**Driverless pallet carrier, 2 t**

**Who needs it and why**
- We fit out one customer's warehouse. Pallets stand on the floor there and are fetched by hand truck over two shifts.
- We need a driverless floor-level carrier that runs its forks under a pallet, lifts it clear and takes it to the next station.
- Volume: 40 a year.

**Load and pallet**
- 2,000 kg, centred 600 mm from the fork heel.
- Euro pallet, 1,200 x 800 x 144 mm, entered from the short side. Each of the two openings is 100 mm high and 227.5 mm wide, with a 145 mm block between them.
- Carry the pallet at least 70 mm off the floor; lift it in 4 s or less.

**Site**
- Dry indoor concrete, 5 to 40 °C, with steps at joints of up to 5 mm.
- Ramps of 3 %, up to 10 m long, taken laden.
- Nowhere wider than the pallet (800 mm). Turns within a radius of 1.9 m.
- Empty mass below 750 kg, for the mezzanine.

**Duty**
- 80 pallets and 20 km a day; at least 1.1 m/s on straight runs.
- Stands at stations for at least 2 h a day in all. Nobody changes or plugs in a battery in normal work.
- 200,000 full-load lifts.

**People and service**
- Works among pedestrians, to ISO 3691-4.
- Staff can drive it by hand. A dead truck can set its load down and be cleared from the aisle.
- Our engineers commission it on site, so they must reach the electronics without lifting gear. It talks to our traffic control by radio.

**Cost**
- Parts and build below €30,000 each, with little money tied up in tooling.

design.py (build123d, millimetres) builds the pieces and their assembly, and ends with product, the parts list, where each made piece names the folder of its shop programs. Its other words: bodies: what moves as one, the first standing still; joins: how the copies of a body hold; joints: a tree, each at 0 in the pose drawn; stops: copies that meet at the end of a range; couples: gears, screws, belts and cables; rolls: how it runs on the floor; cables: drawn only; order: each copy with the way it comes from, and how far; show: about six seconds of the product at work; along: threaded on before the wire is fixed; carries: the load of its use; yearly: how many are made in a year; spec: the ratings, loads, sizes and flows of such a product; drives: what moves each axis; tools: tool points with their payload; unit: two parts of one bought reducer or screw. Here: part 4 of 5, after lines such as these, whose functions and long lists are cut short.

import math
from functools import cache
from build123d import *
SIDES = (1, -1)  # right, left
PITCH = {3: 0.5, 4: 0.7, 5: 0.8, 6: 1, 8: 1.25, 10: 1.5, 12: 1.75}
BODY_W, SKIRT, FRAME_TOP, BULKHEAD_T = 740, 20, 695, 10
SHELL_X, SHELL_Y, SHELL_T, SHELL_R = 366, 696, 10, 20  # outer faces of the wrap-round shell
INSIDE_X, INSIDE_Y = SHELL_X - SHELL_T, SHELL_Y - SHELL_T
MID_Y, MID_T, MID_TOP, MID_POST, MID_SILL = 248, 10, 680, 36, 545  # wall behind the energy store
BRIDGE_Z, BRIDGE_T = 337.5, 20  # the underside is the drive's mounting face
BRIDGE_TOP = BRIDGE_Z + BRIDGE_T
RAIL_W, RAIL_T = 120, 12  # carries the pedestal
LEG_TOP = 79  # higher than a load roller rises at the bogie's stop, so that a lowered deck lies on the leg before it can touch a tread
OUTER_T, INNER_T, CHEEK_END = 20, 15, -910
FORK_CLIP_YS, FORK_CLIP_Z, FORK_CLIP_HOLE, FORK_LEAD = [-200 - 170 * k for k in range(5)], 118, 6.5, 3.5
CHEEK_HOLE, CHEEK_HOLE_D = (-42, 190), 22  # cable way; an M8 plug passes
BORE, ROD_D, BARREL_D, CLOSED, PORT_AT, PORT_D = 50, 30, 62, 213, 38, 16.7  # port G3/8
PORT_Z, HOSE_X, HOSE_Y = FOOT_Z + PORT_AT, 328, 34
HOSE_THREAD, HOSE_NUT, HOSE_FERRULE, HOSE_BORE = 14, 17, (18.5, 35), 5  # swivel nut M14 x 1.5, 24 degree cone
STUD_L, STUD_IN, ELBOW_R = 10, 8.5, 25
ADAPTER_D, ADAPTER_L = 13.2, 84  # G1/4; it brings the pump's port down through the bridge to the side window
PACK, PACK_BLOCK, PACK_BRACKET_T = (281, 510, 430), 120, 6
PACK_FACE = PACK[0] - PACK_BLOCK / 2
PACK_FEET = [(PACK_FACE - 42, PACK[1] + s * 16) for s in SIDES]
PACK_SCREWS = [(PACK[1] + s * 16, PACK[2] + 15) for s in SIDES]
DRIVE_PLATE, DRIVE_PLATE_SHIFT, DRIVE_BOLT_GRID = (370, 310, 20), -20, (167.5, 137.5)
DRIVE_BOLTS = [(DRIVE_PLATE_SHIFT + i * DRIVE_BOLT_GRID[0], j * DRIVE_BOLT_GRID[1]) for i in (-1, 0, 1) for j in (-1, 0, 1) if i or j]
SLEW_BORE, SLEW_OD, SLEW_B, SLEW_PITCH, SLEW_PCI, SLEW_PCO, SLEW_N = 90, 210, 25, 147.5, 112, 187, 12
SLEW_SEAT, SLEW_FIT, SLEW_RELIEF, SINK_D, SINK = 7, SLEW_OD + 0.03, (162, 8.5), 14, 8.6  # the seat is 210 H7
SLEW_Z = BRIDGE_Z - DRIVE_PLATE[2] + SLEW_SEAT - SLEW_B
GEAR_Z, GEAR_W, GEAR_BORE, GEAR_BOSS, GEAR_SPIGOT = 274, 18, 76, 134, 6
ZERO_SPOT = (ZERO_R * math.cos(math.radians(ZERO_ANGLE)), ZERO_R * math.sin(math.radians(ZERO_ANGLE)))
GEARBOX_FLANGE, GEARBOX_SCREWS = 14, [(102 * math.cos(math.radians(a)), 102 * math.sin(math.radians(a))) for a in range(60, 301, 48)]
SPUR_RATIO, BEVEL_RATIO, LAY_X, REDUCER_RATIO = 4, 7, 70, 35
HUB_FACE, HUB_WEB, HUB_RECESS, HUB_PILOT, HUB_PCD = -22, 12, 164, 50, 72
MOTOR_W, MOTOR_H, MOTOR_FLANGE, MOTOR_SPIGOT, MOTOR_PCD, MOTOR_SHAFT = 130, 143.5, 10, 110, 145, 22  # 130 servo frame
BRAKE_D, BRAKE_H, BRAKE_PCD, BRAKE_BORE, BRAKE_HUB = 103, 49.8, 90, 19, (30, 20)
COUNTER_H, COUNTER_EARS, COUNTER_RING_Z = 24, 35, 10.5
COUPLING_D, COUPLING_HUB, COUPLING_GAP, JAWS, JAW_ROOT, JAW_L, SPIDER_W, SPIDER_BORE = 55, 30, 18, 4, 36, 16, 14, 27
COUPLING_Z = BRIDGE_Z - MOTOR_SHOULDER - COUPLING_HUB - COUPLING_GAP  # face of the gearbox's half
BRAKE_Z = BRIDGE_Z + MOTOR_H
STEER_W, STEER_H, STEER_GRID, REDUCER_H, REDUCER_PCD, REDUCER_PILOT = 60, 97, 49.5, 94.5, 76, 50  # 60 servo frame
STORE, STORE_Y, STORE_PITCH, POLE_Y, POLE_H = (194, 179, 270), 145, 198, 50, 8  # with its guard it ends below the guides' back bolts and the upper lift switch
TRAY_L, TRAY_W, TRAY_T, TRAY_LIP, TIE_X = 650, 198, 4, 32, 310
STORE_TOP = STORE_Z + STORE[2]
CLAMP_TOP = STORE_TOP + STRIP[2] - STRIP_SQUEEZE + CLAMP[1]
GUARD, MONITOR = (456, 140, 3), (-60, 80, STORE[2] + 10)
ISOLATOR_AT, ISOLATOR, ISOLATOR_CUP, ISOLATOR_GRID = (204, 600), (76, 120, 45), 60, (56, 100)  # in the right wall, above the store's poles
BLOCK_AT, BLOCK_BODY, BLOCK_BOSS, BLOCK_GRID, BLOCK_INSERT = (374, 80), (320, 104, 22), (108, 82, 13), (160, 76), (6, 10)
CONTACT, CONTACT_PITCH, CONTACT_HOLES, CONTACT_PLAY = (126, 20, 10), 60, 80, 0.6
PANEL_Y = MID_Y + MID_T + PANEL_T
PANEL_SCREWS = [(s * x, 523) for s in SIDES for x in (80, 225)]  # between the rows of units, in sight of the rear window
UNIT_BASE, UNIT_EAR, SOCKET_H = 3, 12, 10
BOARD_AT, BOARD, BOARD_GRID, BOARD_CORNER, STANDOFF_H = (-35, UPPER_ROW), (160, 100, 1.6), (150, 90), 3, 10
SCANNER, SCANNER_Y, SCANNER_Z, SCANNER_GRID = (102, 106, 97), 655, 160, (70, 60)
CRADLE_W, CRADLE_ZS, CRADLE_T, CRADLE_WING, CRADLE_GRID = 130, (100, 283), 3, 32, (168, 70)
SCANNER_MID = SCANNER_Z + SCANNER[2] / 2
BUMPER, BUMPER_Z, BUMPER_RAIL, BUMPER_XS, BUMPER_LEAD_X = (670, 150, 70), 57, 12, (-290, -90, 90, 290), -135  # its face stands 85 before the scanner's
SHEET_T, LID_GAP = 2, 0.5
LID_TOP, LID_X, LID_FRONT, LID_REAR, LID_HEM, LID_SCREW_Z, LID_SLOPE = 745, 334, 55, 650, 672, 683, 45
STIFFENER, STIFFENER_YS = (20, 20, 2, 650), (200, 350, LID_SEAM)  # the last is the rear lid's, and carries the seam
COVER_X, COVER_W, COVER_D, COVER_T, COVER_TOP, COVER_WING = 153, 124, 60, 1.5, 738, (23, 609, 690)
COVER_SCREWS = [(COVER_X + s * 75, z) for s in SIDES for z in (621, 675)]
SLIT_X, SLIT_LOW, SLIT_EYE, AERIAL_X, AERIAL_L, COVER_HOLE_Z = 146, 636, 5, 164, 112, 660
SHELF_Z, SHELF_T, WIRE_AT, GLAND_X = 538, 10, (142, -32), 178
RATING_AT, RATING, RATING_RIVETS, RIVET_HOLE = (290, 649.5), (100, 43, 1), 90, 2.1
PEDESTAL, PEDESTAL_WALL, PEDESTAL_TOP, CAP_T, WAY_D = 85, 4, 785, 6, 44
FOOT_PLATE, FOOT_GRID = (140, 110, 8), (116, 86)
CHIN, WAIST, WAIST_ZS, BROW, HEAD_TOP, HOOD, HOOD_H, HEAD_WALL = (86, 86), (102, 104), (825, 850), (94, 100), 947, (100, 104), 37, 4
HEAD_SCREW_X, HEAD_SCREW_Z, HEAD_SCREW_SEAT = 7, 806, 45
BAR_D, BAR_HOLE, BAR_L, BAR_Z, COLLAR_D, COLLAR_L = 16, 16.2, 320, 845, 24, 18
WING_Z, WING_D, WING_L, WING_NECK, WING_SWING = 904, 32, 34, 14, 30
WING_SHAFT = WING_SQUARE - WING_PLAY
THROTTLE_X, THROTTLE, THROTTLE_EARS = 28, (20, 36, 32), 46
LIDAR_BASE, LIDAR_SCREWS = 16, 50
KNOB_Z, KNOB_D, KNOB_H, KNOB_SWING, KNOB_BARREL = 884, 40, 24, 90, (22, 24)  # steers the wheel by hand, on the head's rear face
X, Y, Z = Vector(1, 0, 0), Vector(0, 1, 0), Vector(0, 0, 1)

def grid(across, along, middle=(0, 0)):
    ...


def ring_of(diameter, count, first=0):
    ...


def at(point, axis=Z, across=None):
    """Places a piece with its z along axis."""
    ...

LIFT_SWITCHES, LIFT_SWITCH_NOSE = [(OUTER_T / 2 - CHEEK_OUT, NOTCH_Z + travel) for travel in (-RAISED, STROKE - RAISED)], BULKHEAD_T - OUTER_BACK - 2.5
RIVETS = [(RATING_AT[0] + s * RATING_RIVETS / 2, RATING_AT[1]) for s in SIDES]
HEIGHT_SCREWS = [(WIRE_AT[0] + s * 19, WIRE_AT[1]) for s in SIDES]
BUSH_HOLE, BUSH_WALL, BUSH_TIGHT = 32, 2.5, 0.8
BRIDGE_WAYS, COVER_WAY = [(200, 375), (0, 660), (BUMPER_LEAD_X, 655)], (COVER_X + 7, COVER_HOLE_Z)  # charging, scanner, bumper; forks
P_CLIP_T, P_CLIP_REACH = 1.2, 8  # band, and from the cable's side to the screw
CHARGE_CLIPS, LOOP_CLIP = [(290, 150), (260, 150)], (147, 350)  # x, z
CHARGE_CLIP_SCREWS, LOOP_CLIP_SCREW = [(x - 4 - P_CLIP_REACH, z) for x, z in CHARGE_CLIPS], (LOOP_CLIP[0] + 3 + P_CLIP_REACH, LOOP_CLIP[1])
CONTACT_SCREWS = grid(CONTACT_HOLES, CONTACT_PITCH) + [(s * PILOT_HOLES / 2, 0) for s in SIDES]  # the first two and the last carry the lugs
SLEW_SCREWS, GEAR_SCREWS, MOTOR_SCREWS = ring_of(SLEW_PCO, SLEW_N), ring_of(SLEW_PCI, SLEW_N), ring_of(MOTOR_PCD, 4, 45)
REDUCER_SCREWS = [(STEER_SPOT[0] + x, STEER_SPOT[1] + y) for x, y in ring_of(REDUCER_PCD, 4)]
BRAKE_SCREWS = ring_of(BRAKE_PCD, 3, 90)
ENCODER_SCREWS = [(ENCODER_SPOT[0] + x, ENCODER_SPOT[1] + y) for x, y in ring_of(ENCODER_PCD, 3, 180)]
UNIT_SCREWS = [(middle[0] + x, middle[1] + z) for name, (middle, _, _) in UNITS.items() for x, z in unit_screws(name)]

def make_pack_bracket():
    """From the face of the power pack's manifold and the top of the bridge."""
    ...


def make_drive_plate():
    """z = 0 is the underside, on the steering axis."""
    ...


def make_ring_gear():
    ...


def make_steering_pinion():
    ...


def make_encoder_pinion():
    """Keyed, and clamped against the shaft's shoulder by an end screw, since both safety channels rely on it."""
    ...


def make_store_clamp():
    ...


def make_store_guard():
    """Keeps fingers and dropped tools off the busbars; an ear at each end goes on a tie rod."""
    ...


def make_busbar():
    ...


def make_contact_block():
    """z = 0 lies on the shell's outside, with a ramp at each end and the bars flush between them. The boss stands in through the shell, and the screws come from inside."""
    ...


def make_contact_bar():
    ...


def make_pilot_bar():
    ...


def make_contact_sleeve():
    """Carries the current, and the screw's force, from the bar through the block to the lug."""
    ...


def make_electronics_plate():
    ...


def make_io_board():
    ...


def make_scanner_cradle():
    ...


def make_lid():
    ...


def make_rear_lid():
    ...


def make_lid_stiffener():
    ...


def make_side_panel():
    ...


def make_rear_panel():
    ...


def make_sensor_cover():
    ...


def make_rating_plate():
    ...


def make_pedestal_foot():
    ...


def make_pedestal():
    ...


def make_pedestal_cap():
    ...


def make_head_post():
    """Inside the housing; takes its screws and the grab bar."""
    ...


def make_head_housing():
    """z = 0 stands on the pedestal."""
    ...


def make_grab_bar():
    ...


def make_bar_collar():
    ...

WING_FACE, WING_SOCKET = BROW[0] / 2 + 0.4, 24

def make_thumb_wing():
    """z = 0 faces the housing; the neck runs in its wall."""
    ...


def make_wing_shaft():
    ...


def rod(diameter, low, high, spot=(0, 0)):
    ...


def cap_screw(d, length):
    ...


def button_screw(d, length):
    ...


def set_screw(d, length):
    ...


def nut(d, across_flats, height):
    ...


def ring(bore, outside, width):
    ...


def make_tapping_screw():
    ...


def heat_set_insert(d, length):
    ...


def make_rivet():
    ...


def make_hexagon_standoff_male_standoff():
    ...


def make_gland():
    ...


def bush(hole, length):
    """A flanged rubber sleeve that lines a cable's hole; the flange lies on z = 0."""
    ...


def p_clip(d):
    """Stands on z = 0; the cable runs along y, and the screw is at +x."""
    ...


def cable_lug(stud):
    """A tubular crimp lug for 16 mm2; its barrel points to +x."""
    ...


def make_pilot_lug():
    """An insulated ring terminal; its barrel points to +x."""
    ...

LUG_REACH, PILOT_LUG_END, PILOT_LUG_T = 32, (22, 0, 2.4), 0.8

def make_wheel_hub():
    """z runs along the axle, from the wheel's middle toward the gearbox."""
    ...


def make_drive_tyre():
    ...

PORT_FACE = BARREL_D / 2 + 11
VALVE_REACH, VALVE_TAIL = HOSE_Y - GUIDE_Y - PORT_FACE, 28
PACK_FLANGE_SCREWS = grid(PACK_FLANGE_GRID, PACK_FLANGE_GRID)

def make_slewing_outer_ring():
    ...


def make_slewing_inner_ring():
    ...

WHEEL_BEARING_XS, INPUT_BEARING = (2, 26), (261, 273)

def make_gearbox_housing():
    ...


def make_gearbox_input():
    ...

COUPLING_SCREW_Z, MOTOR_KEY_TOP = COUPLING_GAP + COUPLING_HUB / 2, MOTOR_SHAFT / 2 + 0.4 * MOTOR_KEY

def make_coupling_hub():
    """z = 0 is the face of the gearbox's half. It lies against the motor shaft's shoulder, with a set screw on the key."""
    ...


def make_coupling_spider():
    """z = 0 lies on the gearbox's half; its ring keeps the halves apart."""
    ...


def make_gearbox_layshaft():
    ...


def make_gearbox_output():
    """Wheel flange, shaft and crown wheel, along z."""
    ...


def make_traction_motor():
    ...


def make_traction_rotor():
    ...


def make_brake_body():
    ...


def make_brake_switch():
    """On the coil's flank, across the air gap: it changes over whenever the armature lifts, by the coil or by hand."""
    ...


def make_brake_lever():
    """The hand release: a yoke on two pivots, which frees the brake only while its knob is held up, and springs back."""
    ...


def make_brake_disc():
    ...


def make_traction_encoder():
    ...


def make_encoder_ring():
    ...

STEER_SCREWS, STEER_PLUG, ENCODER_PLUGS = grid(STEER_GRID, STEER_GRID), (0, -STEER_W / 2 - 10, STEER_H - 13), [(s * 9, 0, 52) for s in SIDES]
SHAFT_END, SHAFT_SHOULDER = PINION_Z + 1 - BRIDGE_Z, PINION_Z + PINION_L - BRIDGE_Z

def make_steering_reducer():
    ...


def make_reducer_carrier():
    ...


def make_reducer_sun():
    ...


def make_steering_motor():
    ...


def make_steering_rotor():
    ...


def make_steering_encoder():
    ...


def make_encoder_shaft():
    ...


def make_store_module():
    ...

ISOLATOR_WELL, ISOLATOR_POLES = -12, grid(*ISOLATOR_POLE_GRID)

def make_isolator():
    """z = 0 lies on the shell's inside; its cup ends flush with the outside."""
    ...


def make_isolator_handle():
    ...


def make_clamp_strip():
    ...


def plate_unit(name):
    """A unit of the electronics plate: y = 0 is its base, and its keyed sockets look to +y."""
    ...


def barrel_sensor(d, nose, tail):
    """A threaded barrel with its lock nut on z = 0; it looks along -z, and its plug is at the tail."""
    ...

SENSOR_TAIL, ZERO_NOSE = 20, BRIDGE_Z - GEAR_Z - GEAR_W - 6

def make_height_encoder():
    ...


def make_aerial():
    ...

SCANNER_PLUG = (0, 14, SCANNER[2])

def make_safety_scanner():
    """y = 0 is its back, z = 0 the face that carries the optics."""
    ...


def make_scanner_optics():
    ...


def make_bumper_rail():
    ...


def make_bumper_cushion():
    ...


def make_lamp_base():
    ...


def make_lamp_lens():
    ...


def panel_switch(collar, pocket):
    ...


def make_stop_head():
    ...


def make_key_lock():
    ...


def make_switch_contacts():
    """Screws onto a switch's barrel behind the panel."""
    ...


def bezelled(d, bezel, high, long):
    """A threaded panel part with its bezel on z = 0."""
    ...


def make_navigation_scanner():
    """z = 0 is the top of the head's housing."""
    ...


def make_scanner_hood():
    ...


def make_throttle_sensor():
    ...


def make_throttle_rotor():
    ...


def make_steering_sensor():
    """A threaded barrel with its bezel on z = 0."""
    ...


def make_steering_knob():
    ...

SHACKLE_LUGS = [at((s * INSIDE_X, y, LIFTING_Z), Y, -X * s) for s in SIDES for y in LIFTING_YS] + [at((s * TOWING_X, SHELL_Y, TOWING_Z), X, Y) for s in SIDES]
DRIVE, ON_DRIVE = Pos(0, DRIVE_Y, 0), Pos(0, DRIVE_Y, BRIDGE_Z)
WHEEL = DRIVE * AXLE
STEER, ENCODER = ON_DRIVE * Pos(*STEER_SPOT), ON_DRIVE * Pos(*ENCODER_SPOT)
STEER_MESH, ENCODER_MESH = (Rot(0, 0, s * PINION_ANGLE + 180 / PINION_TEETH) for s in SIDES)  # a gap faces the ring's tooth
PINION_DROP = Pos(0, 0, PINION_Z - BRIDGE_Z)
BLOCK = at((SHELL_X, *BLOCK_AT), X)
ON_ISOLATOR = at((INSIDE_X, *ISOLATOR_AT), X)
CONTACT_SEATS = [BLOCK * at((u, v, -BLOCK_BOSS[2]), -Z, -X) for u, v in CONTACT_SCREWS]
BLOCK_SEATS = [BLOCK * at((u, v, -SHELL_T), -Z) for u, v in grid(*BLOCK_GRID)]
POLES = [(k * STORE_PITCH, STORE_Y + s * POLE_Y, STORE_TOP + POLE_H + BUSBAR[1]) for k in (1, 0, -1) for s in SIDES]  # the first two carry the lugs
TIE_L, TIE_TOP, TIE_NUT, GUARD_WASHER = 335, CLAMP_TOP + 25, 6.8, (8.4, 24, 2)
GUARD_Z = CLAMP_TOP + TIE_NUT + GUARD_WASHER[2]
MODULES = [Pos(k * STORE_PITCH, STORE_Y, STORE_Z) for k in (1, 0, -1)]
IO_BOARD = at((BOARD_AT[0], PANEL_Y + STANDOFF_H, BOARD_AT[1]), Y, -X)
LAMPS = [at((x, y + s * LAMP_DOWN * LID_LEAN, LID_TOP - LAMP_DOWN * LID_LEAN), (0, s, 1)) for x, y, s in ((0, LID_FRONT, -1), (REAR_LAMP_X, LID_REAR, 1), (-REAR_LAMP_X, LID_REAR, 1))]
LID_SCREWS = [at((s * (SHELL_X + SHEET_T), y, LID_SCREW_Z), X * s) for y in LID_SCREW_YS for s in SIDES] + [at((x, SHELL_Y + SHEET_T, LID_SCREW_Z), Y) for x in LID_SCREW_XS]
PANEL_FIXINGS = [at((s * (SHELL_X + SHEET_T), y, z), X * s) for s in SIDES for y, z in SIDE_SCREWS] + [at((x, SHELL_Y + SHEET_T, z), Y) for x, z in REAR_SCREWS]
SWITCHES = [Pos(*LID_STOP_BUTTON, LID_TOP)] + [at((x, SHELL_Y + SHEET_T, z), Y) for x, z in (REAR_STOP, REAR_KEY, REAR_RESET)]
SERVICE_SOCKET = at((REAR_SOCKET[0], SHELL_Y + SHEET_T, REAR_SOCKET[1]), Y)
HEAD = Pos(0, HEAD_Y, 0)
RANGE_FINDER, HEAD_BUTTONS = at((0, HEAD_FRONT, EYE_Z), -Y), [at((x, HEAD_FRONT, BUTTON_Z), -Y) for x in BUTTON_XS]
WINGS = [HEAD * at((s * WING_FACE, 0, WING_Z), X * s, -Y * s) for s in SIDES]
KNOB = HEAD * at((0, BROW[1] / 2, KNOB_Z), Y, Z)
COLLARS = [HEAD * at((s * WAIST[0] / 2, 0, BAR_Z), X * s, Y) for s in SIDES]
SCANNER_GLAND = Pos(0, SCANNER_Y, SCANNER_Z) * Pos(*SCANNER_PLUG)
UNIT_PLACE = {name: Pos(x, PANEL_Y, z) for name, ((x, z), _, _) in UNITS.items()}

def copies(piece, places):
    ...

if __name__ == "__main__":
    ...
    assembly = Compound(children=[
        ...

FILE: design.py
        Pos(PACK_FACE, PACK[1], BRIDGE_TOP) * make_pack_bracket(),  # Pack bracket-1
        *copies(cap_screw(10, 20), [at((PACK_FACE - PACK_BRACKET_T, y, z), -X) for y, z in PACK_SCREWS]),  # Pack screw
        *copies(cap_screw(8, 20), [Pos(x, y, BRIDGE_TOP + PACK_BRACKET_T) for x, y in PACK_FEET]),  # Bracket screw
        # drive module
        ON_DRIVE * Pos(0, 0, -DRIVE_PLATE[2]) * make_drive_plate(),  # Drive plate-1
        *copies(cap_screw(12, 35), [DRIVE * Pos(x, y, BRIDGE_TOP) for x, y in DRIVE_BOLTS]),  # Drive bolt
        DRIVE * Pos(0, 0, SLEW_Z) * make_slewing_outer_ring(),  # Slewing outer ring-1
        DRIVE * Pos(0, 0, SLEW_Z) * make_slewing_inner_ring(),  # Slewing inner ring-1
        *copies(cap_screw(8, 25), [DRIVE * at((x, y, SLEW_Z + SINK), -Z) for x, y in SLEW_SCREWS]),  # Slewing screw
        DRIVE * Pos(0, 0, GEAR_Z) * make_ring_gear(),  # Ring gear-1
        *copies(cap_screw(8, 30), [DRIVE * at((x, y, GEAR_Z + SINK), -Z) for x, y in GEAR_SCREWS]),  # Gear screw
        DRIVE * Pos(*ZERO_SPOT, GEAR_Z + GEAR_W) * cap_screw(5, 10),  # Zero target-1
        ON_DRIVE * Pos(*ZERO_SPOT) * barrel_sensor(8, ZERO_NOSE, SENSOR_TAIL),  # Zero switch-1
        DRIVE * make_gearbox_housing(),  # Gearbox housing-1
        DRIVE * make_gearbox_input(),  # Gearbox input-1
        DRIVE * Pos(LAY_X, 0, 0) * make_gearbox_layshaft(),  # Gearbox layshaft-1
        WHEEL * make_gearbox_output(),  # Gearbox output-1
        *copies(ring(40.05, 68, 19), [WHEEL * Pos(0, 0, x) for x in WHEEL_BEARING_XS]),  # Gearbox taper bearing
        WHEEL * Pos(0, 0, -7) * ring(40.05, 62, 7),  # Gearbox seal-1
        *copies(cap_screw(10, 30), [DRIVE * at((x, y, GEAR_Z - GEARBOX_FLANGE), -Z) for x, y in GEARBOX_SCREWS]),  # Gearbox screw
        WHEEL * make_wheel_hub(),  # Wheel hub-1
        WHEEL * make_drive_tyre(),  # Drive tyre-1
        *copies(cap_screw(10, 25), [WHEEL * at((x, y, HUB_FACE - HUB_WEB), -Z) for x, y in ring_of(HUB_PCD, 6)]),  # Hub screw
        ON_DRIVE * make_traction_motor(),  # Traction motor-1
        ON_DRIVE * make_traction_rotor(),  # Traction rotor-1
        DRIVE * Pos(0, 0, COUPLING_Z) * make_coupling_hub(),  # Coupling hub-1
        DRIVE * Pos(0, 0, COUPLING_Z) * make_coupling_spider(),  # Coupling spider-1
        DRIVE * at((MOTOR_KEY_TOP + 10, 0, COUPLING_Z + COUPLING_SCREW_Z), X) * set_screw(5, 10),  # Coupling set screw-1
        *copies(cap_screw(8, 20), [ON_DRIVE * Pos(x, y, MOTOR_FLANGE) for x, y in MOTOR_SCREWS]),  # Motor screw
        DRIVE * Pos(0, 0, BRAKE_Z) * make_brake_body(),  # Brake body-1
        DRIVE * Pos(0, 0, BRAKE_Z) * make_brake_disc(),  # Brake disc-1
        DRIVE * Pos(0, 0, BRAKE_Z) * make_brake_lever(),  # Brake lever-1
        DRIVE * Pos(0, 0, BRAKE_Z) * make_brake_switch(),  # Brake switch-1
        *copies(cap_screw(5, 60), [DRIVE * Pos(x, y, BRAKE_Z + BRAKE_H) for x, y in BRAKE_SCREWS]),  # Brake screw
        DRIVE * Pos(0, 0, BRAKE_Z + BRAKE_H) * make_traction_encoder(),  # Traction encoder-1
        DRIVE * Pos(0, 0, BRAKE_Z + BRAKE_H + COUNTER_RING_Z) * make_encoder_ring(),  # Traction encoder ring-1
        DRIVE * at((0, 6 + 8, BRAKE_Z + BRAKE_H + COUNTER_RING_Z), Y) * set_screw(4, 8),  # Ring set screw-1
        *copies(cap_screw(3, 8), [DRIVE * Pos(s * COUNTER_EARS, 0, BRAKE_Z + BRAKE_H + 2) for s in SIDES]),  # Traction encoder screw
        STEER * make_steering_reducer(),  # Steering reducer-1
        STEER * STEER_MESH * make_reducer_carrier(),  # Reducer carrier-1
        STEER * make_reducer_sun(),  # Reducer sun-1
        *copies(cap_screw(5, 16), [ON_DRIVE * Pos(x, y, 6) for x, y in REDUCER_SCREWS]),  # Reducer screw
        STEER * Pos(0, 0, REDUCER_H) * make_steering_motor(),  # Steering motor-1
        STEER * Pos(0, 0, REDUCER_H) * make_steering_rotor(),  # Steering rotor-1
        *copies(cap_screw(4, 16), [STEER * Pos(x, y, REDUCER_H + 7) for x, y in STEER_SCREWS]),  # Steering motor screw
        STEER * STEER_MESH * PINION_DROP * make_steering_pinion(),  # Steering pinion-1
        ENCODER * make_steering_encoder(),  # Steering encoder-1
        ENCODER * ENCODER_MESH * make_encoder_shaft(),  # Steering encoder shaft-1
        *copies(cap_screw(4, 12), [ON_DRIVE * Pos(x, y, 4) for x, y in ENCODER_SCREWS]),  # Steering encoder screw
        ENCODER * ENCODER_MESH * PINION_DROP * make_encoder_pinion(),  # Encoder pinion-1
        *copies(ring(5.3, 20, 2), [shaft * PINION_DROP * Pos(0, 0, -2) for shaft in (STEER, ENCODER)]),  # Pinion washer
        *copies(cap_screw(5, 12), [shaft * PINION_DROP * at((0, 0, -2), -Z) for shaft in (STEER, ENCODER)]),  # Pinion screw
        # energy store and charging
        *copies(make_store_module(), MODULES),  # Store module
        Pos(0, STORE_Y, STORE_TOP) * make_clamp_strip(),  # Clamp strip-1
        Pos(0, STORE_Y, CLAMP_TOP) * make_store_clamp(),  # Store clamp-1
        *copies(rod(8, -TIE_L, 0), [Pos(s * TIE_X, STORE_Y, TIE_TOP) for s in SIDES]),  # Tie rod
        *copies(nut(8, 13, TIE_NUT), [Pos(s * TIE_X, STORE_Y, z) for z in (LEG_TOP - TIE_NUT, CLAMP_TOP, GUARD_Z + GUARD[2] + GUARD_WASHER[2]) for s in SIDES]),  # Tie nut
        *copies(ring(*GUARD_WASHER), [Pos(s * TIE_X, STORE_Y, GUARD_Z + z) for z in (-GUARD_WASHER[2], GUARD[2]) for s in SIDES]),  # Guard washer
        Pos(0, STORE_Y, GUARD_Z) * make_store_guard(),  # Store guard-1
        *copies(make_busbar(), [Pos(0, STORE_Y + s * POLE_Y, STORE_TOP + POLE_H) for s in SIDES]),  # Busbar
        *copies(cable_lug(10), [Pos(*pole) for pole in POLES[:2]]),  # Store lug
        *copies(cap_screw(10, 20), [Pos(x, y, z + 2 * (k < 2)) for k, (x, y, z) in enumerate(POLES)]),  # Pole screw
        ON_ISOLATOR * make_isolator(),  # Isolator-1
        ON_ISOLATOR * Pos(0, 0, ISOLATOR_WELL) * make_isolator_handle(),  # Isolator handle-1
        *copies(button_screw(5, 20), [ON_ISOLATOR * Pos(u, v, SHELL_T) for u, v in grid(*ISOLATOR_GRID)]),  # Isolator screw
        BLOCK * make_contact_block(),  # Contact block-1
        *copies(heat_set_insert(*BLOCK_INSERT), [seat * Pos(0, 0, -SHELL_T) for seat in BLOCK_SEATS]),  # Block insert
        *copies(make_contact_bar(), [BLOCK * Pos(0, s * CONTACT_PITCH / 2, BLOCK_BODY[2] - CONTACT[2]) for s in SIDES]),  # Contact bar
        BLOCK * Pos(0, 0, BLOCK_BODY[2] - CONTACT[2]) * make_pilot_bar(),  # Pilot bar-1
        *copies(make_contact_sleeve(), [BLOCK * Pos(u, v, -BLOCK_BOSS[2]) for u, v in CONTACT_SCREWS]),  # Contact sleeve
        *copies(cable_lug(6), CONTACT_SEATS[:2]),  # Contact lug
        CONTACT_SEATS[-1] * make_pilot_lug(),  # Pilot lug-1
        *copies(ring(6.4, 12, 1.6), CONTACT_SEATS[2:-1] + BLOCK_SEATS),  # Block washer
        *copies(cap_screw(6, 35), [seat * Pos(0, 0, under) for seat, under in zip(CONTACT_SEATS, (2, 2, 1.6, 1.6, 1.6, PILOT_LUG_T))]),  # Contact screw
        *copies(cap_screw(6, 20), [seat * Pos(0, 0, 1.6) for seat in BLOCK_SEATS]),  # Block screw
        # electronics
        Pos(0, PANEL_Y, 0) * make_electronics_plate(),  # Electronics plate-1
        *copies(cap_screw(6, 12), [at((x, PANEL_Y, z), Y) for x, z in PANEL_SCREWS]),  # Plate screw
        UNIT_PLACE["Radio"] * plate_unit("Radio"),  # Radio-1
        UNIT_PLACE["Vehicle computer"] * plate_unit("Vehicle computer"),  # Vehicle computer-1
        UNIT_PLACE["Converter"] * plate_unit("Converter"),  # Converter-1
        UNIT_PLACE["Charge switch"] * plate_unit("Charge switch"),  # Charge switch-1
        UNIT_PLACE["Fuse block"] * plate_unit("Fuse block"),  # Fuse block-1
        UNIT_PLACE["Safety controller"] * plate_unit("Safety controller"),  # Safety controller-1
        UNIT_PLACE["Steering drive"] * plate_unit("Steering drive"),  # Steering drive-1
        UNIT_PLACE["Horn"] * plate_unit("Horn"),  # Horn-1
        UNIT_PLACE["Steering fuse"] * plate_unit("Steering fuse"),  # Steering fuse-1
        UNIT_PLACE["Traction drive"] * plate_unit("Traction drive"),  # Traction drive-1
        UNIT_PLACE["Main contactor"] * plate_unit("Main contactor"),  # Main contactor-1
        UNIT_PLACE["Pump contactor"] * plate_unit("Pump contactor"),  # Pump contactor-1
        *copies(cap_screw(4, 8), [at((x, PANEL_Y + UNIT_BASE, z), Y) for x, z in UNIT_SCREWS]),  # Unit screw
        *copies(make_hexagon_standoff_male_standoff(), [IO_BOARD * Pos(x, y, -STANDOFF_H) for x, y in grid(*BOARD_GRID)]),  # Standoff
        IO_BOARD * make_io_board(),  # IO board-1
        *copies(cap_screw(3, 6), [IO_BOARD * Pos(x, y, BOARD[2]) for x, y in grid(*BOARD_GRID)]),  # Board screw
        *copies(barrel_sensor(12, LIFT_SWITCH_NOSE, SENSOR_TAIL), [at((x, BULKHEAD_T, z), Y) for x, z in LIFT_SWITCHES]),  # Lift switch
        Pos(*WIRE_AT, SHELF_Z + SHELF_T) * make_height_encoder(),  # Height encoder-1
        *copies(button_screw(4, 16), [at((x, y, SHELF_Z), -Z) for x, y in HEIGHT_SCREWS]),  # Height encoder screw
        Pos(GLAND_X, WIRE_AT[1], SHELF_Z + SHELF_T) * make_gland(),  # Cable gland-1
        *copies(bush(BUSH_HOLE, BRIDGE_T), [at((x, y, BRIDGE_Z), -Z) for x, y in BRIDGE_WAYS]),  # Bridge bush
        *copies(bush(BUSH_HOLE, MID_T), [at((HOSE_X, MID_Y + MID_T, PORT_Z), Y), at((COVER_WAY[0], BULKHEAD_T, COVER_WAY[1]), Y)]),  # Wall bush
        HEAD * at((0, 0, FRAME_TOP - RAIL_T), -Z) * bush(WAY_D, RAIL_T + FOOT_PLATE[2]),  # Rail bush-1
        HEAD * Pos(0, 0, PEDESTAL_TOP) * bush(WAY_D, CAP_T),  # Cap bush-1
        *copies(p_clip(8), [at((x, MID_Y + MID_T, z), Y, -X) for x, z in CHARGE_CLIPS]),  # Charge clip
        at((LOOP_CLIP[0], 0, LOOP_CLIP[1]), -Y) * p_clip(6),  # Loop clip-1
        *copies(button_screw(4, 10), [*[at((x, MID_Y + MID_T + 2 * P_CLIP_T, z), Y) for x, z in CHARGE_CLIP_SCREWS], at((LOOP_CLIP_SCREW[0], -2 * P_CLIP_T, LOOP_CLIP_SCREW[1]), -Y)]),  # Clip screw
        # safety scanner and bumper
        Pos(0, SHELL_Y, SCANNER_MID) * make_scanner_cradle(),  # Scanner cradle-1
        Pos(0, SCANNER_Y, SCANNER_Z) * make_safety_scanner(),  # Safety scanner-1
        SCANNER_GLAND * make_gland(),  # Scanner gland-1
        Pos(0, SCANNER_Y + SCANNER[1] - 49, SCANNER_Z) * make_scanner_optics(),  # Safety scanner optics-1
        *copies(cap_screw(5, 10), [at((x, SCANNER_Y - CRADLE_T, z), -Y) for x, z in grid(*SCANNER_GRID, (0, SCANNER_MID))]),  # Scanner screw
        *copies(button_screw(6, 10), [at((x, SHELL_Y + CRADLE_T, z), Y) for x, z in grid(*CRADLE_GRID, (0, SCANNER_MID))]),  # Cradle screw
        Pos(0, SHELL_Y, BUMPER_Z) * make_bumper_rail(),  # Bumper rail-1
        Pos(0, SHELL_Y, BUMPER_Z) * make_bumper_cushion(),  # Bumper cushion-1
        *copies(cap_screw(6, 20), [at((x, INSIDE_Y, BUMPER_Z), -Y) for x in BUMPER_XS]),  # Bumper screw
        # covers
        Pos(0, 0, LID_TOP) * make_lid(),  # Lid-1
        Pos(0, 0, LID_TOP) * make_rear_lid(),  # Rear lid-1
        *copies(make_lid_stiffener(), [at((-STIFFENER[3] / 2, y, LID_TOP - SHEET_T - STIFFENER[1] / 2), X) for y in STIFFENER_YS]),  # Lid stiffener
        *copies(button_screw(5, 10), LID_SCREWS),  # Lid screw
        *copies(make_side_panel(), [Pos(s * (SHELL_X + SHEET_T / 2), 0, 0) for s in SIDES]),  # Side panel
        Pos(0, SHELL_Y, 0) * make_rear_panel(),  # Rear panel-1
        *copies(button_screw(5, 10), PANEL_FIXINGS),  # Panel screw
        *copies(make_lamp_base(), LAMPS),  # Lamp base
        *copies(make_lamp_lens(), LAMPS),  # Lamp lens
        *copies(nut(20, 24, 5), [lamp * Pos(0, 0, -SHEET_T - 5) for lamp in LAMPS]),  # Lamp nut
        *copies(panel_switch(8, 16.2), SWITCHES[:2]),  # Stop button
        *copies(make_stop_head(), SWITCHES[:2]),  # Stop button head
        SWITCHES[2] * panel_switch(8, 18.2),  # Key switch-1
        SWITCHES[2] * make_key_lock(),  # Key switch lock-1
        SWITCHES[3] * panel_switch(8, 20.2),  # Reset button-1
        SWITCHES[3] * rod(20, -4, 9),  # Reset button cap-1
        *copies(make_switch_contacts(), [switch * Pos(0, 0, -SHEET_T) for switch in SWITCHES]),  # Switch contacts
        SERVICE_SOCKET * bezelled(22, 34, 10, 30),  # Service socket-1

        *copies(nut(22, 27, 4), [SERVICE_SOCKET * Pos(0, 0, -SHEET_T - 4), KNOB * Pos(0, 0, -HEAD_WALL - 4)]),  # Barrel nut
        Pos(COVER_X, 0, 0) * make_sensor_cover(),  # Sensor cover-1
        *copies(button_screw(5, 10), [at((x, -COVER_T, z), -Y) for x, z in COVER_SCREWS]),  # Cover screw
        Pos(AERIAL_X, -COVER_D / 2, COVER_TOP) * make_aerial(),  # Aerial-1
        Pos(AERIAL_X, -COVER_D / 2, COVER_TOP - COVER_T - 5.2) * nut(6, 10, 5.2),  # Aerial nut-1
        Pos(RATING_AT[0], 0, RATING_AT[1]) * make_rating_plate(),  # Rating plate-1
        *copies(make_rivet(), [at((x, -RATING[2], z), -Y) for x, z in RIVETS]),  # Rivet
        # head
        HEAD * Pos(0, 0, FRAME_TOP) * make_pedestal_foot(),  # Pedestal foot-1
        HEAD * Pos(0, 0, FRAME_TOP + FOOT_PLATE[2]) * make_pedestal(),  # Pedestal-1
        HEAD * Pos(0, 0, PEDESTAL_TOP) * make_pedestal_cap(),  # Pedestal cap-1
        HEAD * Pos(0, 0, PEDESTAL_TOP) * make_head_post(),  # Head post-1
        *copies(cap_screw(8, 20), [HEAD * Pos(x, y, FRAME_TOP + FOOT_PLATE[2]) for x, y in grid(*FOOT_GRID)]),  # Pedestal screw
        HEAD * Pos(0, 0, PEDESTAL_TOP) * make_head_housing(),  # Head housing-1
        *copies(button_screw(4, 20), [HEAD * at((x * HEAD_SCREW_X, s * HEAD_SCREW_SEAT, HEAD_SCREW_Z), Y * s) for s in SIDES for x in SIDES]),  # Head screw
        HEAD * at((0, 0, BAR_Z), X) * make_grab_bar(),  # Grab bar-1
        *copies(make_bar_collar(), COLLARS),  # Bar collar
        *copies(set_screw(4, 4), [collar * at((BAR_D / 2 + 4, 0, COLLAR_L / 2), X) for collar in COLLARS]),  # Collar set screw
        HEAD * Pos(THROTTLE_X, 0, WING_Z) * make_throttle_sensor(),  # Throttle sensor-1
        HEAD * Pos(THROTTLE_X, 0, WING_Z) * make_throttle_rotor(),  # Throttle rotor-1
        *copies(make_tapping_screw(), [HEAD * Pos(THROTTLE_X, s * THROTTLE_EARS / 2, WING_Z - THROTTLE[2] / 2 + 2) for s in SIDES]),  # Throttle screw
        HEAD * Pos(0, 0, WING_Z) * make_wing_shaft(),  # Wing shaft-1
        *copies(make_thumb_wing(), WINGS),  # Thumb wing
        *copies(heat_set_insert(4, 8), [wing * at((0, WING_D / 2 - 0.5, WING_SOCKET - 8), Y) for wing in WINGS]),  # Wing insert
        *copies(set_screw(4, 12), [wing * at((0, WING_SHAFT / 2 + 12, WING_SOCKET - 8), Y) for wing in WINGS]),  # Wing set screw
        KNOB * make_steering_sensor(),  # Steering sensor-1
        KNOB * make_steering_knob(),  # Steering knob-1
        RANGE_FINDER * bezelled(18, 21, 2, 24),  # Range finder-1
        RANGE_FINDER * Pos(0, 0, -HEAD_WALL - 4) * nut(18, 24, 4),  # Range finder nut-1
        HEAD_BUTTONS[0] * bezelled(12, 14, 3, 14),  # Lift button-1
        HEAD_BUTTONS[1] * bezelled(12, 14, 3, 14),  # Lower button-1
        *copies(nut(12, 14, 3), [button * Pos(0, 0, -HEAD_WALL - 3) for button in HEAD_BUTTONS]),  # Button nut
        HEAD * Pos(0, 0, HEAD_TOP) * make_navigation_scanner(),  # Navigation scanner-1
        HEAD * Pos(0, 0, HEAD_TOP) * make_scanner_hood(),  # Navigation scanner hood-1
        *copies(button_screw(4, 10), [HEAD * at((s * BROW[0] / 2, y * LIDAR_SCREWS / 2, HEAD_TOP - LIDAR_BASE / 2), X * s) for s in SIDES for y in SIDES]),  # Navigation scanner screw
    ])


# ---------------------------------------------------------------- product
def each(name, count, first=1):
    return [f"{name}-{k}" for k in range(first, first + count)]


def made(names, material, finish):
    return {name: {"folder": name.lower().replace(" ", "_"), "material": material, "finish": finish} for name in names}


def part(bought, material, finish, grams, *threads):
    return {"bought": bought, "material": material, "finish": finish, "grams": grams, **({"threads": [t for some in threads for t in some]} if threads else {})}


def thread(male, d, starts, way, pitch=None):
    return [{"male": male, "d": d, "pitch": pitch or PITCH[d], "from": list(Vector(*p)), "to": list(Vector(*p) + way)} for p in starts]


def tapped(d, starts, way, pitch=None):
    return thread(False, d, starts, way, pitch)


def stud(d, pitch, length):
    return thread(True, d, [(0, 0, 0)], -Z * length, pitch)


def lifted(spots, z):
    return [(x, y, z) for x, y in spots]


def put(names, way=None, travel=60):
    step = {"put": [names] if isinstance(names, str) else list(names)}
    return step if way is None else {**step, "from": list(Vector(way).normalized()), "travel": travel}


def put_along(names, *moves):
    return {**put(names), "path": [list(move) for move in moves]}


def group(name, *steps):
    return {"group": name, "steps": list(steps)}


S355, S235, DC01, STAINLESS = "structural steel S355", "mild steel S235", "steel DC01", "stainless steel 304"
WHITE, FORK_GREY, BLACK = "#dcdce2 paint", "#57524f paint", "#18181a plastic"
GEARBOX = "bevel-helical wheel gearbox 28:1, vertical input with a size 24 jaw coupling half, oil filled, wheel load 1120 kg"
REDUCER = "planetary reducer 60 mm, 35:1, 16 mm keyed shaft on taper rollers, 50 N m, 150 N m peak"
TRACTION_MOTOR, STEERING_MOTOR = "servo motor 130 mm, 48 V 1570 W, 3000 rpm, 5 N m", "servo motor 60 mm, 48 V 400 W, 3000 rpm, 1.27 N m, absolute encoder"
CYLINDER = "hydraulic cylinder 50/30 x 105, single-acting, short build, eye ends for 25 mm pins, 180 bar"
POWER_PACK = "hydraulic power pack 48 V 1500 W, 4.7 l/min, relief valve set and sealed at 125 bar, with check, flow control and 24 V lowering valve with hand override"
SLEWING = "bolted crossed roller bearing 90 x 210 x 25, static 76.8 kN"
BRAKE = "spring-applied motor brake with encoder seat, spring-return hand release and armature microswitch, 8 N m, bore 19, coil 24 V 25 W with varistor"
CASTOR = "spring-loaded swivel castor, top plate 135 x 110, 100 x 40 polyurethane, preload 300 N, travel 15, 350 kg"
DRIVE_WHEEL = "bolt-on drive wheel 230 x 85, polyurethane cast on steel, pilot 50, six holes, 1120 kg"
LOAD_ROLLER, TRACK_ROLLER = "pallet truck load roller 74 x 80, Vulkollan polyurethane 95 Shore A on steel, for 6204 bearings, 850 kg", "track roller NUTR2562 X, 25 x 62 x 25, static 43 kN"
COUNTER, ANGLE_SENSOR = "two-channel safety encoder 58 mm, incremental, magnetic, bore 12, 24 V", "two-channel safety encoder 40 mm, absolute multi-turn, 12 mm keyed shaft with M5 end thread, 24 V"
THROTTLE_UNIT = "Hall throttle sensor 24 V with return spring and two hold-to-run contacts, for a 6 mm square shaft"
KNOB_UNIT = "Hall angle sensor 24 V with knob and centring spring, 90 degrees each way, M22 barrel"
ISOLATOR_UNIT = "two-pole battery isolator 80 V 150 A, lockable, flush handle, with a 160 A fuse that breaks 25 kA"
HOSE = "hydraulic hose assembly DN6, EN 857 1SC, 225 bar, M14 x 1.5 swivel ends, straight and 90 degrees"
SAFETY_SCANNER, BUMPER_UNIT, LIDAR = "safety laser scanner 24 V 4 W, switched protective fields to 3 m", "safety contact bumper 670 x 150 x 70, two channels", "navigation laser scanner 360 degrees, 24 V 6 W"
LAMP, STOP = "amber LED flashing lamp 60 mm, 24 V 3 W", "emergency stop operator 22 mm, 38 mm head, twist release"
KEY, RESET = "key switch operator 22 mm, 3 positions: off, automatic, hand", "push button operator 22 mm, blue"

# Every set screw, and the screws of wheel, gears, slewing ring, motors and castors, go in with medium threadlocker.
SCREWS = {
    "ISO4762 M12x40": ["Guide back bolt"], "ISO4762 M12x35": ["Drive bolt"], "ISO4762 M10x30": ["Gearbox screw"], "ISO4762 M10x25": ["Hub screw"],
    "ISO4762 M10x20": ["Castor screw", "Pack screw", "Pole screw"], "ISO4762 M8x30": ["Gear screw"], "ISO4762 M8x25": ["Slewing screw"],
    "ISO4762 M8x20": ["Bracket screw", "Motor screw", "Pedestal screw"], "ISO4762 M5x60": ["Brake screw"], "ISO4762 M6x35": ["Contact screw"], "ISO4762 M6x20": ["Block screw", "Bumper screw"],
    "ISO4762 M6x16": ["Pack flange screw"], "ISO4762 M6x12": ["Plate screw"], "ISO4762 M5x16": ["Reducer screw"], "ISO4762 M5x12": ["Pinion screw"],
    "ISO4762 M5x10": ["Zero target", "Scanner screw"], "ISO4762 M4x30": ["Junction screw"], "ISO4762 M4x16": ["Steering motor screw"], "ISO4762 M4x12": ["Steering encoder screw"],
    "ISO4762 M4x8": ["Unit screw"], "ISO4762 M3x8": ["Traction encoder screw"], "ISO4762 M3x6": ["Board screw"],
    "ISO7380 M6x10": ["Cradle screw"], "ISO7380 M5x20": ["Isolator screw"], "ISO7380 M5x10": ["Lid screw", "Panel screw"], "ISO7380 M4x20": ["Head screw"], "ISO7380 M4x16": ["Height encoder screw"],
    "ISO7380 M4x10": ["Navigation scanner screw", "Clip screw"], "ISO4026 M5x10": ["Coupling set screw"], "ISO4026 M3x10": ["Keeper screw"], "ISO10642 M4x20": ["Pad screw"], "ISO4026 M4x4": ["Collar set screw"],
    "ISO4026 M4x12": ["Wing set screw"], "ISO4026 M4x8": ["Ring set screw"], "INSERT M4x8": ["Wing insert"], "INSERT M6x10": ["Block insert"], "TAPPING 2.9x9.5": ["Throttle screw"],
    "ISO7089 M12": ["Guide washer"], "ISO7089 M6": ["Block washer"], "ISO4032 M8": ["Tie nut"], "ISO4032 M6": ["Aerial nut"],
    f"ROD M8x{TIE_L}": ["Tie rod"], "RIVET 2x11": ["Rivet"], "GLAND M12": ["Cable gland", "Scanner gland"], "BEARING 6204": ["Roller bearing inner ring", "Roller bearing outer ring"],
}

PIECES = {
    **made(["Bulkhead", "Mid wall", "Drive bridge", "Cross beam", "Backing bar", "Stop bar", "Foot lug", "Sensor shelf", "Head rail", "Castor pad", "Leg cheek", "Leg sole", "Leg top",
            "Leg top end", "Guide flange", "Backplate", "Outer cheek", "Inner cheek", "Crossbar", "Lift beam", "Rod lug", "Carriage rib", "Carriage web", "Wire tab", "Shackle lug"], S355, WHITE),
    **made(["Guide channel", "Left guide channel", "Roller pin"], "alloy steel 42CrMo4", WHITE),
    **made(["Shell", "Skirt bar", "Lid stop", "Lid stiffener", "Cross conduit", "Castor post", "Store tray", "Leg nose", "Pedestal foot", "Pedestal", "Pedestal cap", "Head post"], S235, WHITE),
    **made(["Fork deck", "Left fork deck", "Right fork outer side", "Right fork inner side", "Left fork outer side", "Left fork inner side", "Tip plate"], S355, FORK_GREY),
    **made(["Lid", "Rear lid", "Side panel", "Rear panel"], DC01, WHITE),
    **made(["Castor shim", "Pack bracket", "Store clamp", "Middle spacer"], S235, "zinc steel"),
    **made(["Scanner cradle"], S235, "black paint"),
    **made(["Drive plate", "Bogie link"], S355, "blackened steel"),
    **made(["Roller axle", "Bogie pin", "Cylinder pin", "Ring gear"], "alloy steel 42CrMo4", "blackened steel"),
    **made(["Steering pinion"], "case-hardening steel 16MnCr5", "blackened steel"),
    **made(["Encoder pinion", "Fillet ring"], "steel C45", "blackened steel"),
    **made(["Pad shim"], STAINLESS, "stainless steel"),
    **made(["Store guard"], "acetal (POM)", BLACK),
    **made(["Thrust pad"], "phosphor bronze", "bronze"),
    **made(["Busbar", "Contact bar", "Pilot bar", "Contact sleeve"], "copper", "copper"),
    **made(["Electronics plate", "Rating plate"], "aluminium 5052-H32", "aluminium"),
    **made(["Sensor cover", "Grab bar", "Bar collar", "Wing shaft"], STAINLESS, "polished stainless steel"),
    **made(["Head housing", "Contact block"], "PA12", BLACK),
    **made(["Thumb wing"], "PA12", "#a8202c plastic"),
    **made(["IO board"], "FR4", "green"),
    **{name: {"bought": size} for size, names in SCREWS.items() for name in names},
    "Guide bolt": {"bought": "ISO4762 M12x40", "finish": "zinc steel"},
    "Cover screw": {"bought": "ISO7380 M5x10", "finish": "blackened steel"},
    "Track roller inner ring": part(TRACK_ROLLER, "bearing steel", "ground steel", 100),
    "Track roller outer ring": part(TRACK_ROLLER, "bearing steel", "blackened steel", 350),
    "Load roller core": part(LOAD_ROLLER, "steel", "steel", 740),
    "Load roller tread": part(LOAD_ROLLER, "polyurethane", "#8a5a3c plastic", 160),
    "Side spacer": part("shim ring 20 x 28 x 0.5, steel, DIN 988", "steel", "steel", 1.2),
    "Bogie bush": part("wrapped composite bush 16 x 18 x 8", "steel, lined with bronze and PTFE", "tin", 3.2),
    "Castor plate": part(CASTOR, "steel", "zinc steel", 1050),
    "Castor fork": part(CASTOR, "steel", "zinc steel", 1100),
    "Castor wheel": part(CASTOR, "polyurethane on cast iron", "#d9822b plastic", 980),
    "Wheel hub": part(DRIVE_WHEEL, "steel", "black paint", 6600),
    "Drive tyre": part(DRIVE_WHEEL, "polyurethane", "#e07b28 plastic", 1400),
    "Circlip": part("shaft circlip DIN 471 25 x 1.2, groove 23.9 x 1.3", "spring steel", "blackened spring steel", 1.838) | {"flexible": True},
    "Guard washer": part("wide washer ISO 7093 8.4 x 24 x 2", "steel", "zinc steel", 6.2),
    "Pinion washer": part("shaft end washer 5.3 x 20 x 2", "steel", "zinc steel", 4.6),
    "Cylinder barrel": part(CYLINDER, "steel", "grey paint", 2100, tapped(PORT_D, [(0, PORT_FACE, PORT_AT)], -Y * 13, 1.337)),
    "Cylinder rod": part(CYLINDER, "steel, hard chromed", "chrome", 1300),
    "Burst valve": part("hose-burst valve G3/8 with swivel elbow to M14 x 1.5, 250 bar", "steel", "zinc steel", 200, stud(PORT_D, 1.337, 11),
                        thread(True, HOSE_THREAD, [(VALVE_TAIL, 0, VALVE_REACH)], X * STUD_L, 1.5)),
    "Port adapter": part("long straight adapter G1/4 to M14 x 1.5, 250 bar", "steel", "zinc steel", 190, stud(ADAPTER_D, 1.337, 12), thread(True, HOSE_THREAD, [(0, 0, ADAPTER_L)], Z * STUD_L, 1.5)),
    "Hose end": part(HOSE, "steel", "zinc steel", 62, tapped(HOSE_THREAD, [(0, 0, 0)], Z * STUD_IN, 1.5)),
    "Hose elbow": part(HOSE, "steel", "zinc steel", 75, tapped(HOSE_THREAD, [(0, 0, 0)], Z * STUD_IN, 1.5)),
    "Pump manifold": part(POWER_PACK, "aluminium", "aluminium", 3400, tapped(10, [(-PACK_BLOCK / 2, y - PACK[1], z - PACK[2]) for y, z in PACK_SCREWS], X * 18),
                          tapped(ADAPTER_D, [(HOSE_X - PACK[0], 0, -PACK_BLOCK / 2)], Z * 14, 1.337),
                          *[tapped(6, [(x, s * PACK_BLOCK / 4, z) for x, z in PACK_FLANGE_SCREWS], -Y * s * 14) for s in SIDES]),
    "Pump motor": part(POWER_PACK, "steel", "black paint", 7200),
    "Oil tank": part(POWER_PACK, "steel", "grey paint", 1400),
    "Slewing outer ring": part(SLEWING, "bearing steel", "ground steel", 2900),
    "Slewing inner ring": part(SLEWING, "bearing steel", "ground steel", 2000, tapped(8, lifted(GEAR_SCREWS, 0), Z * SLEW_B)),
    "Gearbox housing": part(GEARBOX, "ductile iron", "black paint", 16200),
    "Gearbox input": part(GEARBOX, "case-hardened steel", "steel", 400),
    "Gearbox layshaft": part(GEARBOX, "case-hardened steel", "steel", 1550),
    "Gearbox output": part(GEARBOX, "case-hardened steel", "steel", 2200, tapped(10, lifted(ring_of(HUB_PCD, 6), HUB_FACE), Z * 13)),
    "Gearbox taper bearing": part(GEARBOX, "bearing steel", "ground steel", 270),
    "Gearbox seal": part(GEARBOX, "steel and NBR", "black", 20),
    "Traction motor": part(TRACTION_MOTOR, "aluminium", "black paint", 5900, tapped(5, lifted(BRAKE_SCREWS, MOTOR_H), -Z * 15)),
    "Traction rotor": part(TRACTION_MOTOR, "steel", "steel", 2600),
    "Coupling hub": part("jaw coupling hub size 24, 55 x 30, bore 22 H7 with keyway, 35 N m", "steel", "blackened steel", 500, tapped(5, [(COUPLING_D / 2, 0, COUPLING_SCREW_Z)], -X * 14)),
    "Coupling spider": part("jaw coupling spider size 24, polyurethane rubber 92 Shore A, 35 N m", "TPU", "orange plastic", 16),
    "Brake body": part(BRAKE, "steel", "zinc steel", 1790, tapped(3, [(s * COUNTER_EARS, 0, BRAKE_H) for s in SIDES], -Z * 8)),
    "Brake disc": part(BRAKE, "steel hub, aluminium disc with linings", "black", 145),
    "Brake lever": part(BRAKE, "steel", "zinc steel", 150),
    "Brake switch": part(BRAKE, "PBT", BLACK, 5),
    "Traction encoder": part(COUNTER, "aluminium", "aluminium", 130),
    "Traction encoder ring": part(COUNTER, "steel", "steel", 60, tapped(4, [(0, 16, 0)], -Y * 10)),
    "Steering reducer": part(REDUCER, "steel", "aluminium", 1000, tapped(4, lifted(STEER_SCREWS, REDUCER_H), -Z * 12)),
    "Reducer carrier": part(REDUCER, "steel", "steel", 600, tapped(5, [(0, 0, SHAFT_END)], Z * 13)),
    "Reducer sun": part(REDUCER, "steel", "steel", 130),
    "Steering motor": part(STEERING_MOTOR, "aluminium", "black paint", 950),
    "Steering rotor": part(STEERING_MOTOR, "steel", "steel", 400),
    "Steering encoder": part(ANGLE_SENSOR, "aluminium", "black paint", 160),
    "Steering encoder shaft": part(ANGLE_SENSOR, "stainless steel", "steel", 120, tapped(5, [(0, 0, SHAFT_END)], Z * 13)),
    "Zero switch": part("inductive switch M8 x 1, range 2 mm, 24 V, two outputs, with lock nut", "stainless steel", "steel", 20, stud(8, 1, ZERO_NOSE)),
    "Lift switch": part("inductive switch M12 x 1, range 4 mm, 24 V, with lock nut", "brass", "chrome", 28, stud(12, 1, LIFT_SWITCH_NOSE)),
    "Tip photocell": part("diffuse photocell M12 x 1, 24 V, with lock nut", "brass", "chrome", 28, stud(12, 1, 18)),
    "Heel photocell": part("short diffuse photocell M12 x 1, 24 V, with lock nut", "brass", "chrome", 24, stud(12, 1, 11)),
    "Junction box": part("sensor distributor box, 3 x M8 sockets, 24 V", "PA6", BLACK, 110),
    "Height encoder": part("draw-wire encoder 300 mm, 24 V, 0 to 10 V", "aluminium", "aluminium", 260, tapped(4, [(x - WIRE_AT[0], 0, 0) for x, _ in HEIGHT_SCREWS], Z * 10)),
    "Wire end": part("draw-wire end fitting M4", "stainless steel", "steel", 3, stud(4, 0.7, 7)),
    "Store module": part("lithium iron phosphate module 48 V 20 Ah, 50 A, 100 A peak, with BMS protection, thermistors, fuse, alarm contact and CAN", "aluminium", "#3a4f7a paint", 11000,
                         tapped(10, [(0, s * POLE_Y, STORE[2] + POLE_H) for s in SIDES], -Z * 18)),
    "Clamp strip": part("self-adhesive closed-cell EPDM sponge strip 30 x 10, ASTM D1056 2A2, 590 long", "foam", "black rubber", 25),
    "Isolator": part(ISOLATOR_UNIT, "PA6", "grey plastic", 640, tapped(5, lifted(grid(*ISOLATOR_GRID), 0), -Z * 12)),
    "Isolator handle": part(ISOLATOR_UNIT, "PA6", "red plastic", 18),
    "Service socket": part("two-pole panel socket 60 V 32 A with pilot contact, keyed, with cap, M22 barrel", "PA6", BLACK, 35, stud(22, 1.5, 30)),
    "Barrel nut": part("panel nut M22 x 1.5", "brass", "chrome", 8, tapped(22, [(0, 0, 0)], Z * 4, 1.5)),
    **{name: part(f"flanged rubber cable bush for a {hole} mm hole, {length} long", "rubber EPDM", "black rubber", grams) for name, hole, length, grams in (
        ("Bridge bush", BUSH_HOLE, BRIDGE_T, 8), ("Wall bush", BUSH_HOLE, MID_T, 4), ("Cheek bush", CHEEK_HOLE_D, INNER_T, 4),
        ("Rail bush", WAY_D, RAIL_T + FOOT_PLATE[2], 11), ("Cap bush", WAY_D, CAP_T, 4))},
    "Charge clip": part("nylon P-clip 8 mm, 10 wide, M4, black", "PA6", BLACK, 0.75),
    "Loop clip": part("nylon P-clip 6 mm, 10 wide, M4, black", "PA6", BLACK, 0.65),
    "Fork clip": part("fir-tree nylon cable clip 3.5 mm, for a 6.5 mm hole, black", "PA6", BLACK, 0.45) | {"flexible": True},
    "Store lug": part("crimp cable lug 16 mm2, M10", "copper", "tin", 12),
    "Contact lug": part("crimp cable lug 16 mm2, M6", "copper", "tin", 11),
    "Pilot lug": part("insulated crimp lug 1 mm2, M6", "copper", "tin", 1.5),
    "Radio": part("industrial WLAN client 24 V 3 W", "aluminium", "grey paint", 220),
    "Vehicle computer": part("fanless vehicle computer 24 V 20 W, CAN and Ethernet", "aluminium", "#2c3038 paint", 950),
    "Converter": part("DC-DC converter 30 to 60 V in, 24 V 240 W out, three outputs fused at 4 A", "aluminium", "aluminium", 480),
    "Charge switch": part("charge switch 60 V 125 A, normally open, with ideal diode, pilot circuit, enable loop, CAN and cut-off at 53 V", "aluminium", "black paint", 430),
    "Fuse block": part("fuse and distribution block 60 V with two class T fuses 125 A, a 32 A and a 10 A fuse", "PA6", "grey plastic", 620),
    "Safety controller": part("two-channel safety controller 24 V 5 W with speed and angle monitor, relay outputs and two-pole brake output", "PC", "yellow plastic", 480),
    "Steering drive": part("servo drive 48 V 15 A, 45 A peak, CAN, safe torque off", "aluminium", "black paint", 520),
    "Horn": part("piezo sounder 24 V 1 W", "ABS", BLACK, 50),
    "Steering fuse": part("two-pole terminal block 60 V with a 20 A fuse", "PA6", "grey plastic", 60),
    "Traction drive": part("servo drive 48 V 50 A, 120 A peak, CAN, safe torque off", "aluminium", "black paint", 1500),
    "Main contactor": part("DC contactor 48 V 150 A with precharge resistor, coil 24 V", "PA6", BLACK, 450),
    "Pump contactor": part("DC contactor 48 V 80 A, coil 24 V", "PA6", BLACK, 400),
    "Standoff": part("male-female hexagon standoff M3 x 10 + 6, 5.5 across flats, brass", "brass", "brass", 2.23, thread(True, 3, [(0, 0, -0.75)], -Z * 5.25), tapped(3, [(0, 0, STANDOFF_H)], -Z * 6)),
    "Safety scanner": part(SAFETY_SCANNER, "aluminium", "yellow paint", 1000, tapped(5, [(x, 0, z) for x, z in grid(*SCANNER_GRID, (0, SCANNER[2] / 2))], Y * 10),
                           tapped(12, [SCANNER_PLUG], -Z * 10, 1.5)),
    "Safety scanner optics": part(SAFETY_SCANNER, "PC", BLACK, 200),
    "Bumper rail": part(BUMPER_UNIT, "aluminium", "aluminium", 1260, tapped(6, [(x, 0, 0) for x in BUMPER_XS], Y * BUMPER_RAIL)),
    "Bumper cushion": part(BUMPER_UNIT, "foam", "black rubber", 1080),
    "Lamp base": part(LAMP, "PA6", BLACK, 35, stud(20, 1.5, 14)),
    "Lamp lens": part(LAMP, "PC", "#e08a10 plastic", 14),
    "Lamp nut": part("panel nut M20 x 1.5", "PA6", BLACK, 2, tapped(20, [(0, 0, 0)], Z * 5, 1.5)),
    "Stop button": part(STOP, "zinc", "chrome", 40, stud(22, 1.5, 14)),
    "Stop button head": part(STOP, "PA6", "red plastic", 12),
    "Key switch": part(KEY, "zinc", "chrome", 38, stud(22, 1.5, 14)),
    "Key switch lock": part(KEY, "zinc", "chrome", 24),
    "Reset button": part(RESET, "zinc", "chrome", 32, stud(22, 1.5, 14)),
    "Reset button cap": part(RESET, "PA6", "blue plastic", 4),
    "Switch contacts": part("four-pole contact block 10 A with M22 clamping ring", "PA6", "grey plastic", 32, tapped(22, [(0, 0, 0)], -Z * 13, 1.5)),
    "Aerial": part("whip aerial 2.4 GHz, M6 stud", "brass", BLACK, 14, stud(6, 1, 10)),
    "Throttle sensor": part(THROTTLE_UNIT, "PA6", BLACK, 26),
    "Throttle rotor": part(THROTTLE_UNIT, "acetal", "white plastic", 7),
    "Steering sensor": part(KNOB_UNIT, "PA6", BLACK, 22, stud(KNOB_BARREL[0], 1.5, KNOB_BARREL[1])),
    "Steering knob": part(KNOB_UNIT, "PA6", "#55555c plastic", 18),
    "Range finder": part("laser range finder M18 x 1, 24 V 1 W", "stainless steel", "chrome", 35, stud(18, 1, 24)),
    "Range finder nut": part("panel nut M18 x 1", "brass", "chrome", 8, tapped(18, [(0, 0, 0)], Z * 4, 1)),
    "Lift button": part("sealed push button 12 mm, green, 24 V", "PA6", "#1f6a45 plastic", 4, stud(12, 0.75, 14)),
    "Lower button": part("sealed push button 12 mm, grey, 24 V", "PA6", "#55555c plastic", 4, stud(12, 0.75, 14)),
    "Button nut": part("panel nut M12 x 0.75", "brass", "chrome", 1.5, tapped(12, [(0, 0, 0)], Z * 3, 0.75)),
    "Navigation scanner": part(LIDAR, "aluminium", "black paint", 420,
                               *[tapped(4, [(s * (BROW[0] / 2 - HEAD_WALL - 0.25), y * LIDAR_SCREWS / 2, -LIDAR_BASE / 2) for y in SIDES], -X * s * 9) for s in SIDES]),
    "Navigation scanner hood": part(LIDAR, "PC", "#a8202c plastic", 110),
}

# MIG welds, made in jigs before the powder coat: fillets, stitched on the decks' edges, cross conduit and stiffeners; each roller pin is preheated and welded on both faces of its cheek.
# The legs' seams are bevelled and ground flush, and the toes of the welds round their roots are ground: FAT 100, 1.9 million rated lifts at a range of 102 MPa.
# Decks and ribs are welded right through to the backplate, before the webs go on; the toes are ground, and between the cheeks the roots are sealed from below and ground flush.
FORK_SIDES = {1: ("Right fork outer side-1", "Right fork inner side-1"), 2: ("Left fork outer side-1", "Left fork inner side-1")}
DECKS = {1: "Fork deck-1", 2: "Left fork deck-1"}
GUIDES = {1: ("Guide channel-1", "Guide flange-1"), 2: ("Left guide channel-1", "Guide flange-2")}
WELDS = [
    *[(f"Leg cheek-{2 * n - k}", other) for n in (1, 2) for k in (0, 1) for other in (f"Leg sole-{n}", f"Leg top-{n}", f"Leg top end-{n}", f"Leg nose-{n}", "Bulkhead-1", "Mid wall-1")],
    *[(f"Leg top-{n}", other) for n in (1, 2) for other in (f"Leg top end-{n}", "Bulkhead-1", "Mid wall-1", "Cross beam-1", "Store tray-1")],
    *[("Bulkhead-1", other) for other in ("Shell-1", "Cross beam-1", "Stop bar-1", "Sensor shelf-1", *each("Backing bar", 2), *each("Foot lug", 2), *each("Lid stop", 2))],
    *[("Shell-1", other) for other in ("Mid wall-1", "Drive bridge-1", "Head rail-1", *each("Shackle lug", len(SHACKLE_LUGS)))], ("Mid wall-1", "Drive bridge-1"),
    *[("Skirt bar-1", other) for other in ("Bulkhead-1", "Leg cheek-2", "Leg cheek-3")],
    *[(f"Castor post-{n}", other) for n in (1, 2) for other in (f"Castor pad-{n}", "Drive bridge-1")],
    *GUIDES.values(),
    *[("Backplate-1", other) for n in (1, 2) for other in (f"Outer cheek-{n}", f"Inner cheek-{n}", f"Rod lug-{n}", f"Carriage rib-{n}", DECKS[n], *FORK_SIDES[n])],
    *[(DECKS[n], other) for n in (1, 2) for other in (f"Outer cheek-{n}", f"Inner cheek-{n}", f"Tip plate-{n}", *FORK_SIDES[n])],
    *[(f"Outer cheek-{n}", other) for n in (1, 2) for other in ("Crossbar-1", f"Carriage rib-{n}", FORK_SIDES[n][0], *each("Roller pin", 2, 2 * n - 1))],
    *[(f"Inner cheek-{n}", other) for n in (1, 2) for other in ("Lift beam-1", f"Carriage rib-{n}", FORK_SIDES[n][1])],
    *[(f"Carriage rib-{n + 2}", other) for n in (1, 2) for other in ("Backplate-1", f"Outer cheek-{n}", f"Inner cheek-{n}")],
    *[(f"Carriage web-{n}", other) for n in (1, 2) for other in (f"Outer cheek-{n}", f"Inner cheek-{n}", f"Carriage rib-{n}", f"Carriage rib-{n + 2}")],
    *[("Lift beam-1", lug) for lug in each("Rod lug", 2)], ("Inner cheek-1", "Wire tab-1"), ("Backplate-1", "Cross conduit-1"),
    *zip(("Lid-1", "Lid-1", "Rear lid-1"), each("Lid stiffener", 3)),
    ("Pedestal foot-1", "Pedestal-1"), ("Pedestal-1", "Pedestal cap-1"), ("Pedestal cap-1", "Head post-1"),
]
PRESSED = [
    *[(f"Roller bearing outer ring-{k}", f"Load roller core-{(k + 1) // 2}") for k in range(1, 9)],
    *[(copy, "Drive bridge-1") for copy in each("Bridge bush", len(BRIDGE_WAYS))], *zip(each("Wall bush", 2), ("Mid wall-1", "Bulkhead-1")),
    *zip(each("Cheek bush", 2), each("Inner cheek", 2)), ("Rail bush-1", "Head rail-1"), ("Cap bush-1", "Pedestal cap-1"),
    *zip(each("Bogie bush", 4), each("Leg cheek", 4)),
    *[(clip, f"Inner cheek-{n + 1}") for n in (0, 1) for clip in each("Fork clip", len(FORK_CLIP_YS), 1 + n * len(FORK_CLIP_YS))],
    *zip(each("Wing insert", 2), each("Thumb wing", 2)), *[(insert, "Contact block-1") for insert in each("Block insert", 4)],  # melted in with a hot tip
]
GLUED = [("Clamp strip-1", "Store clamp-1")]
SPRUNG_ON = [(f"Circlip-{k}", f"Cylinder pin-{(k + 1) // 2}") for k in range(1, 5)]  # 23.2 inside when free, so each grips its groove
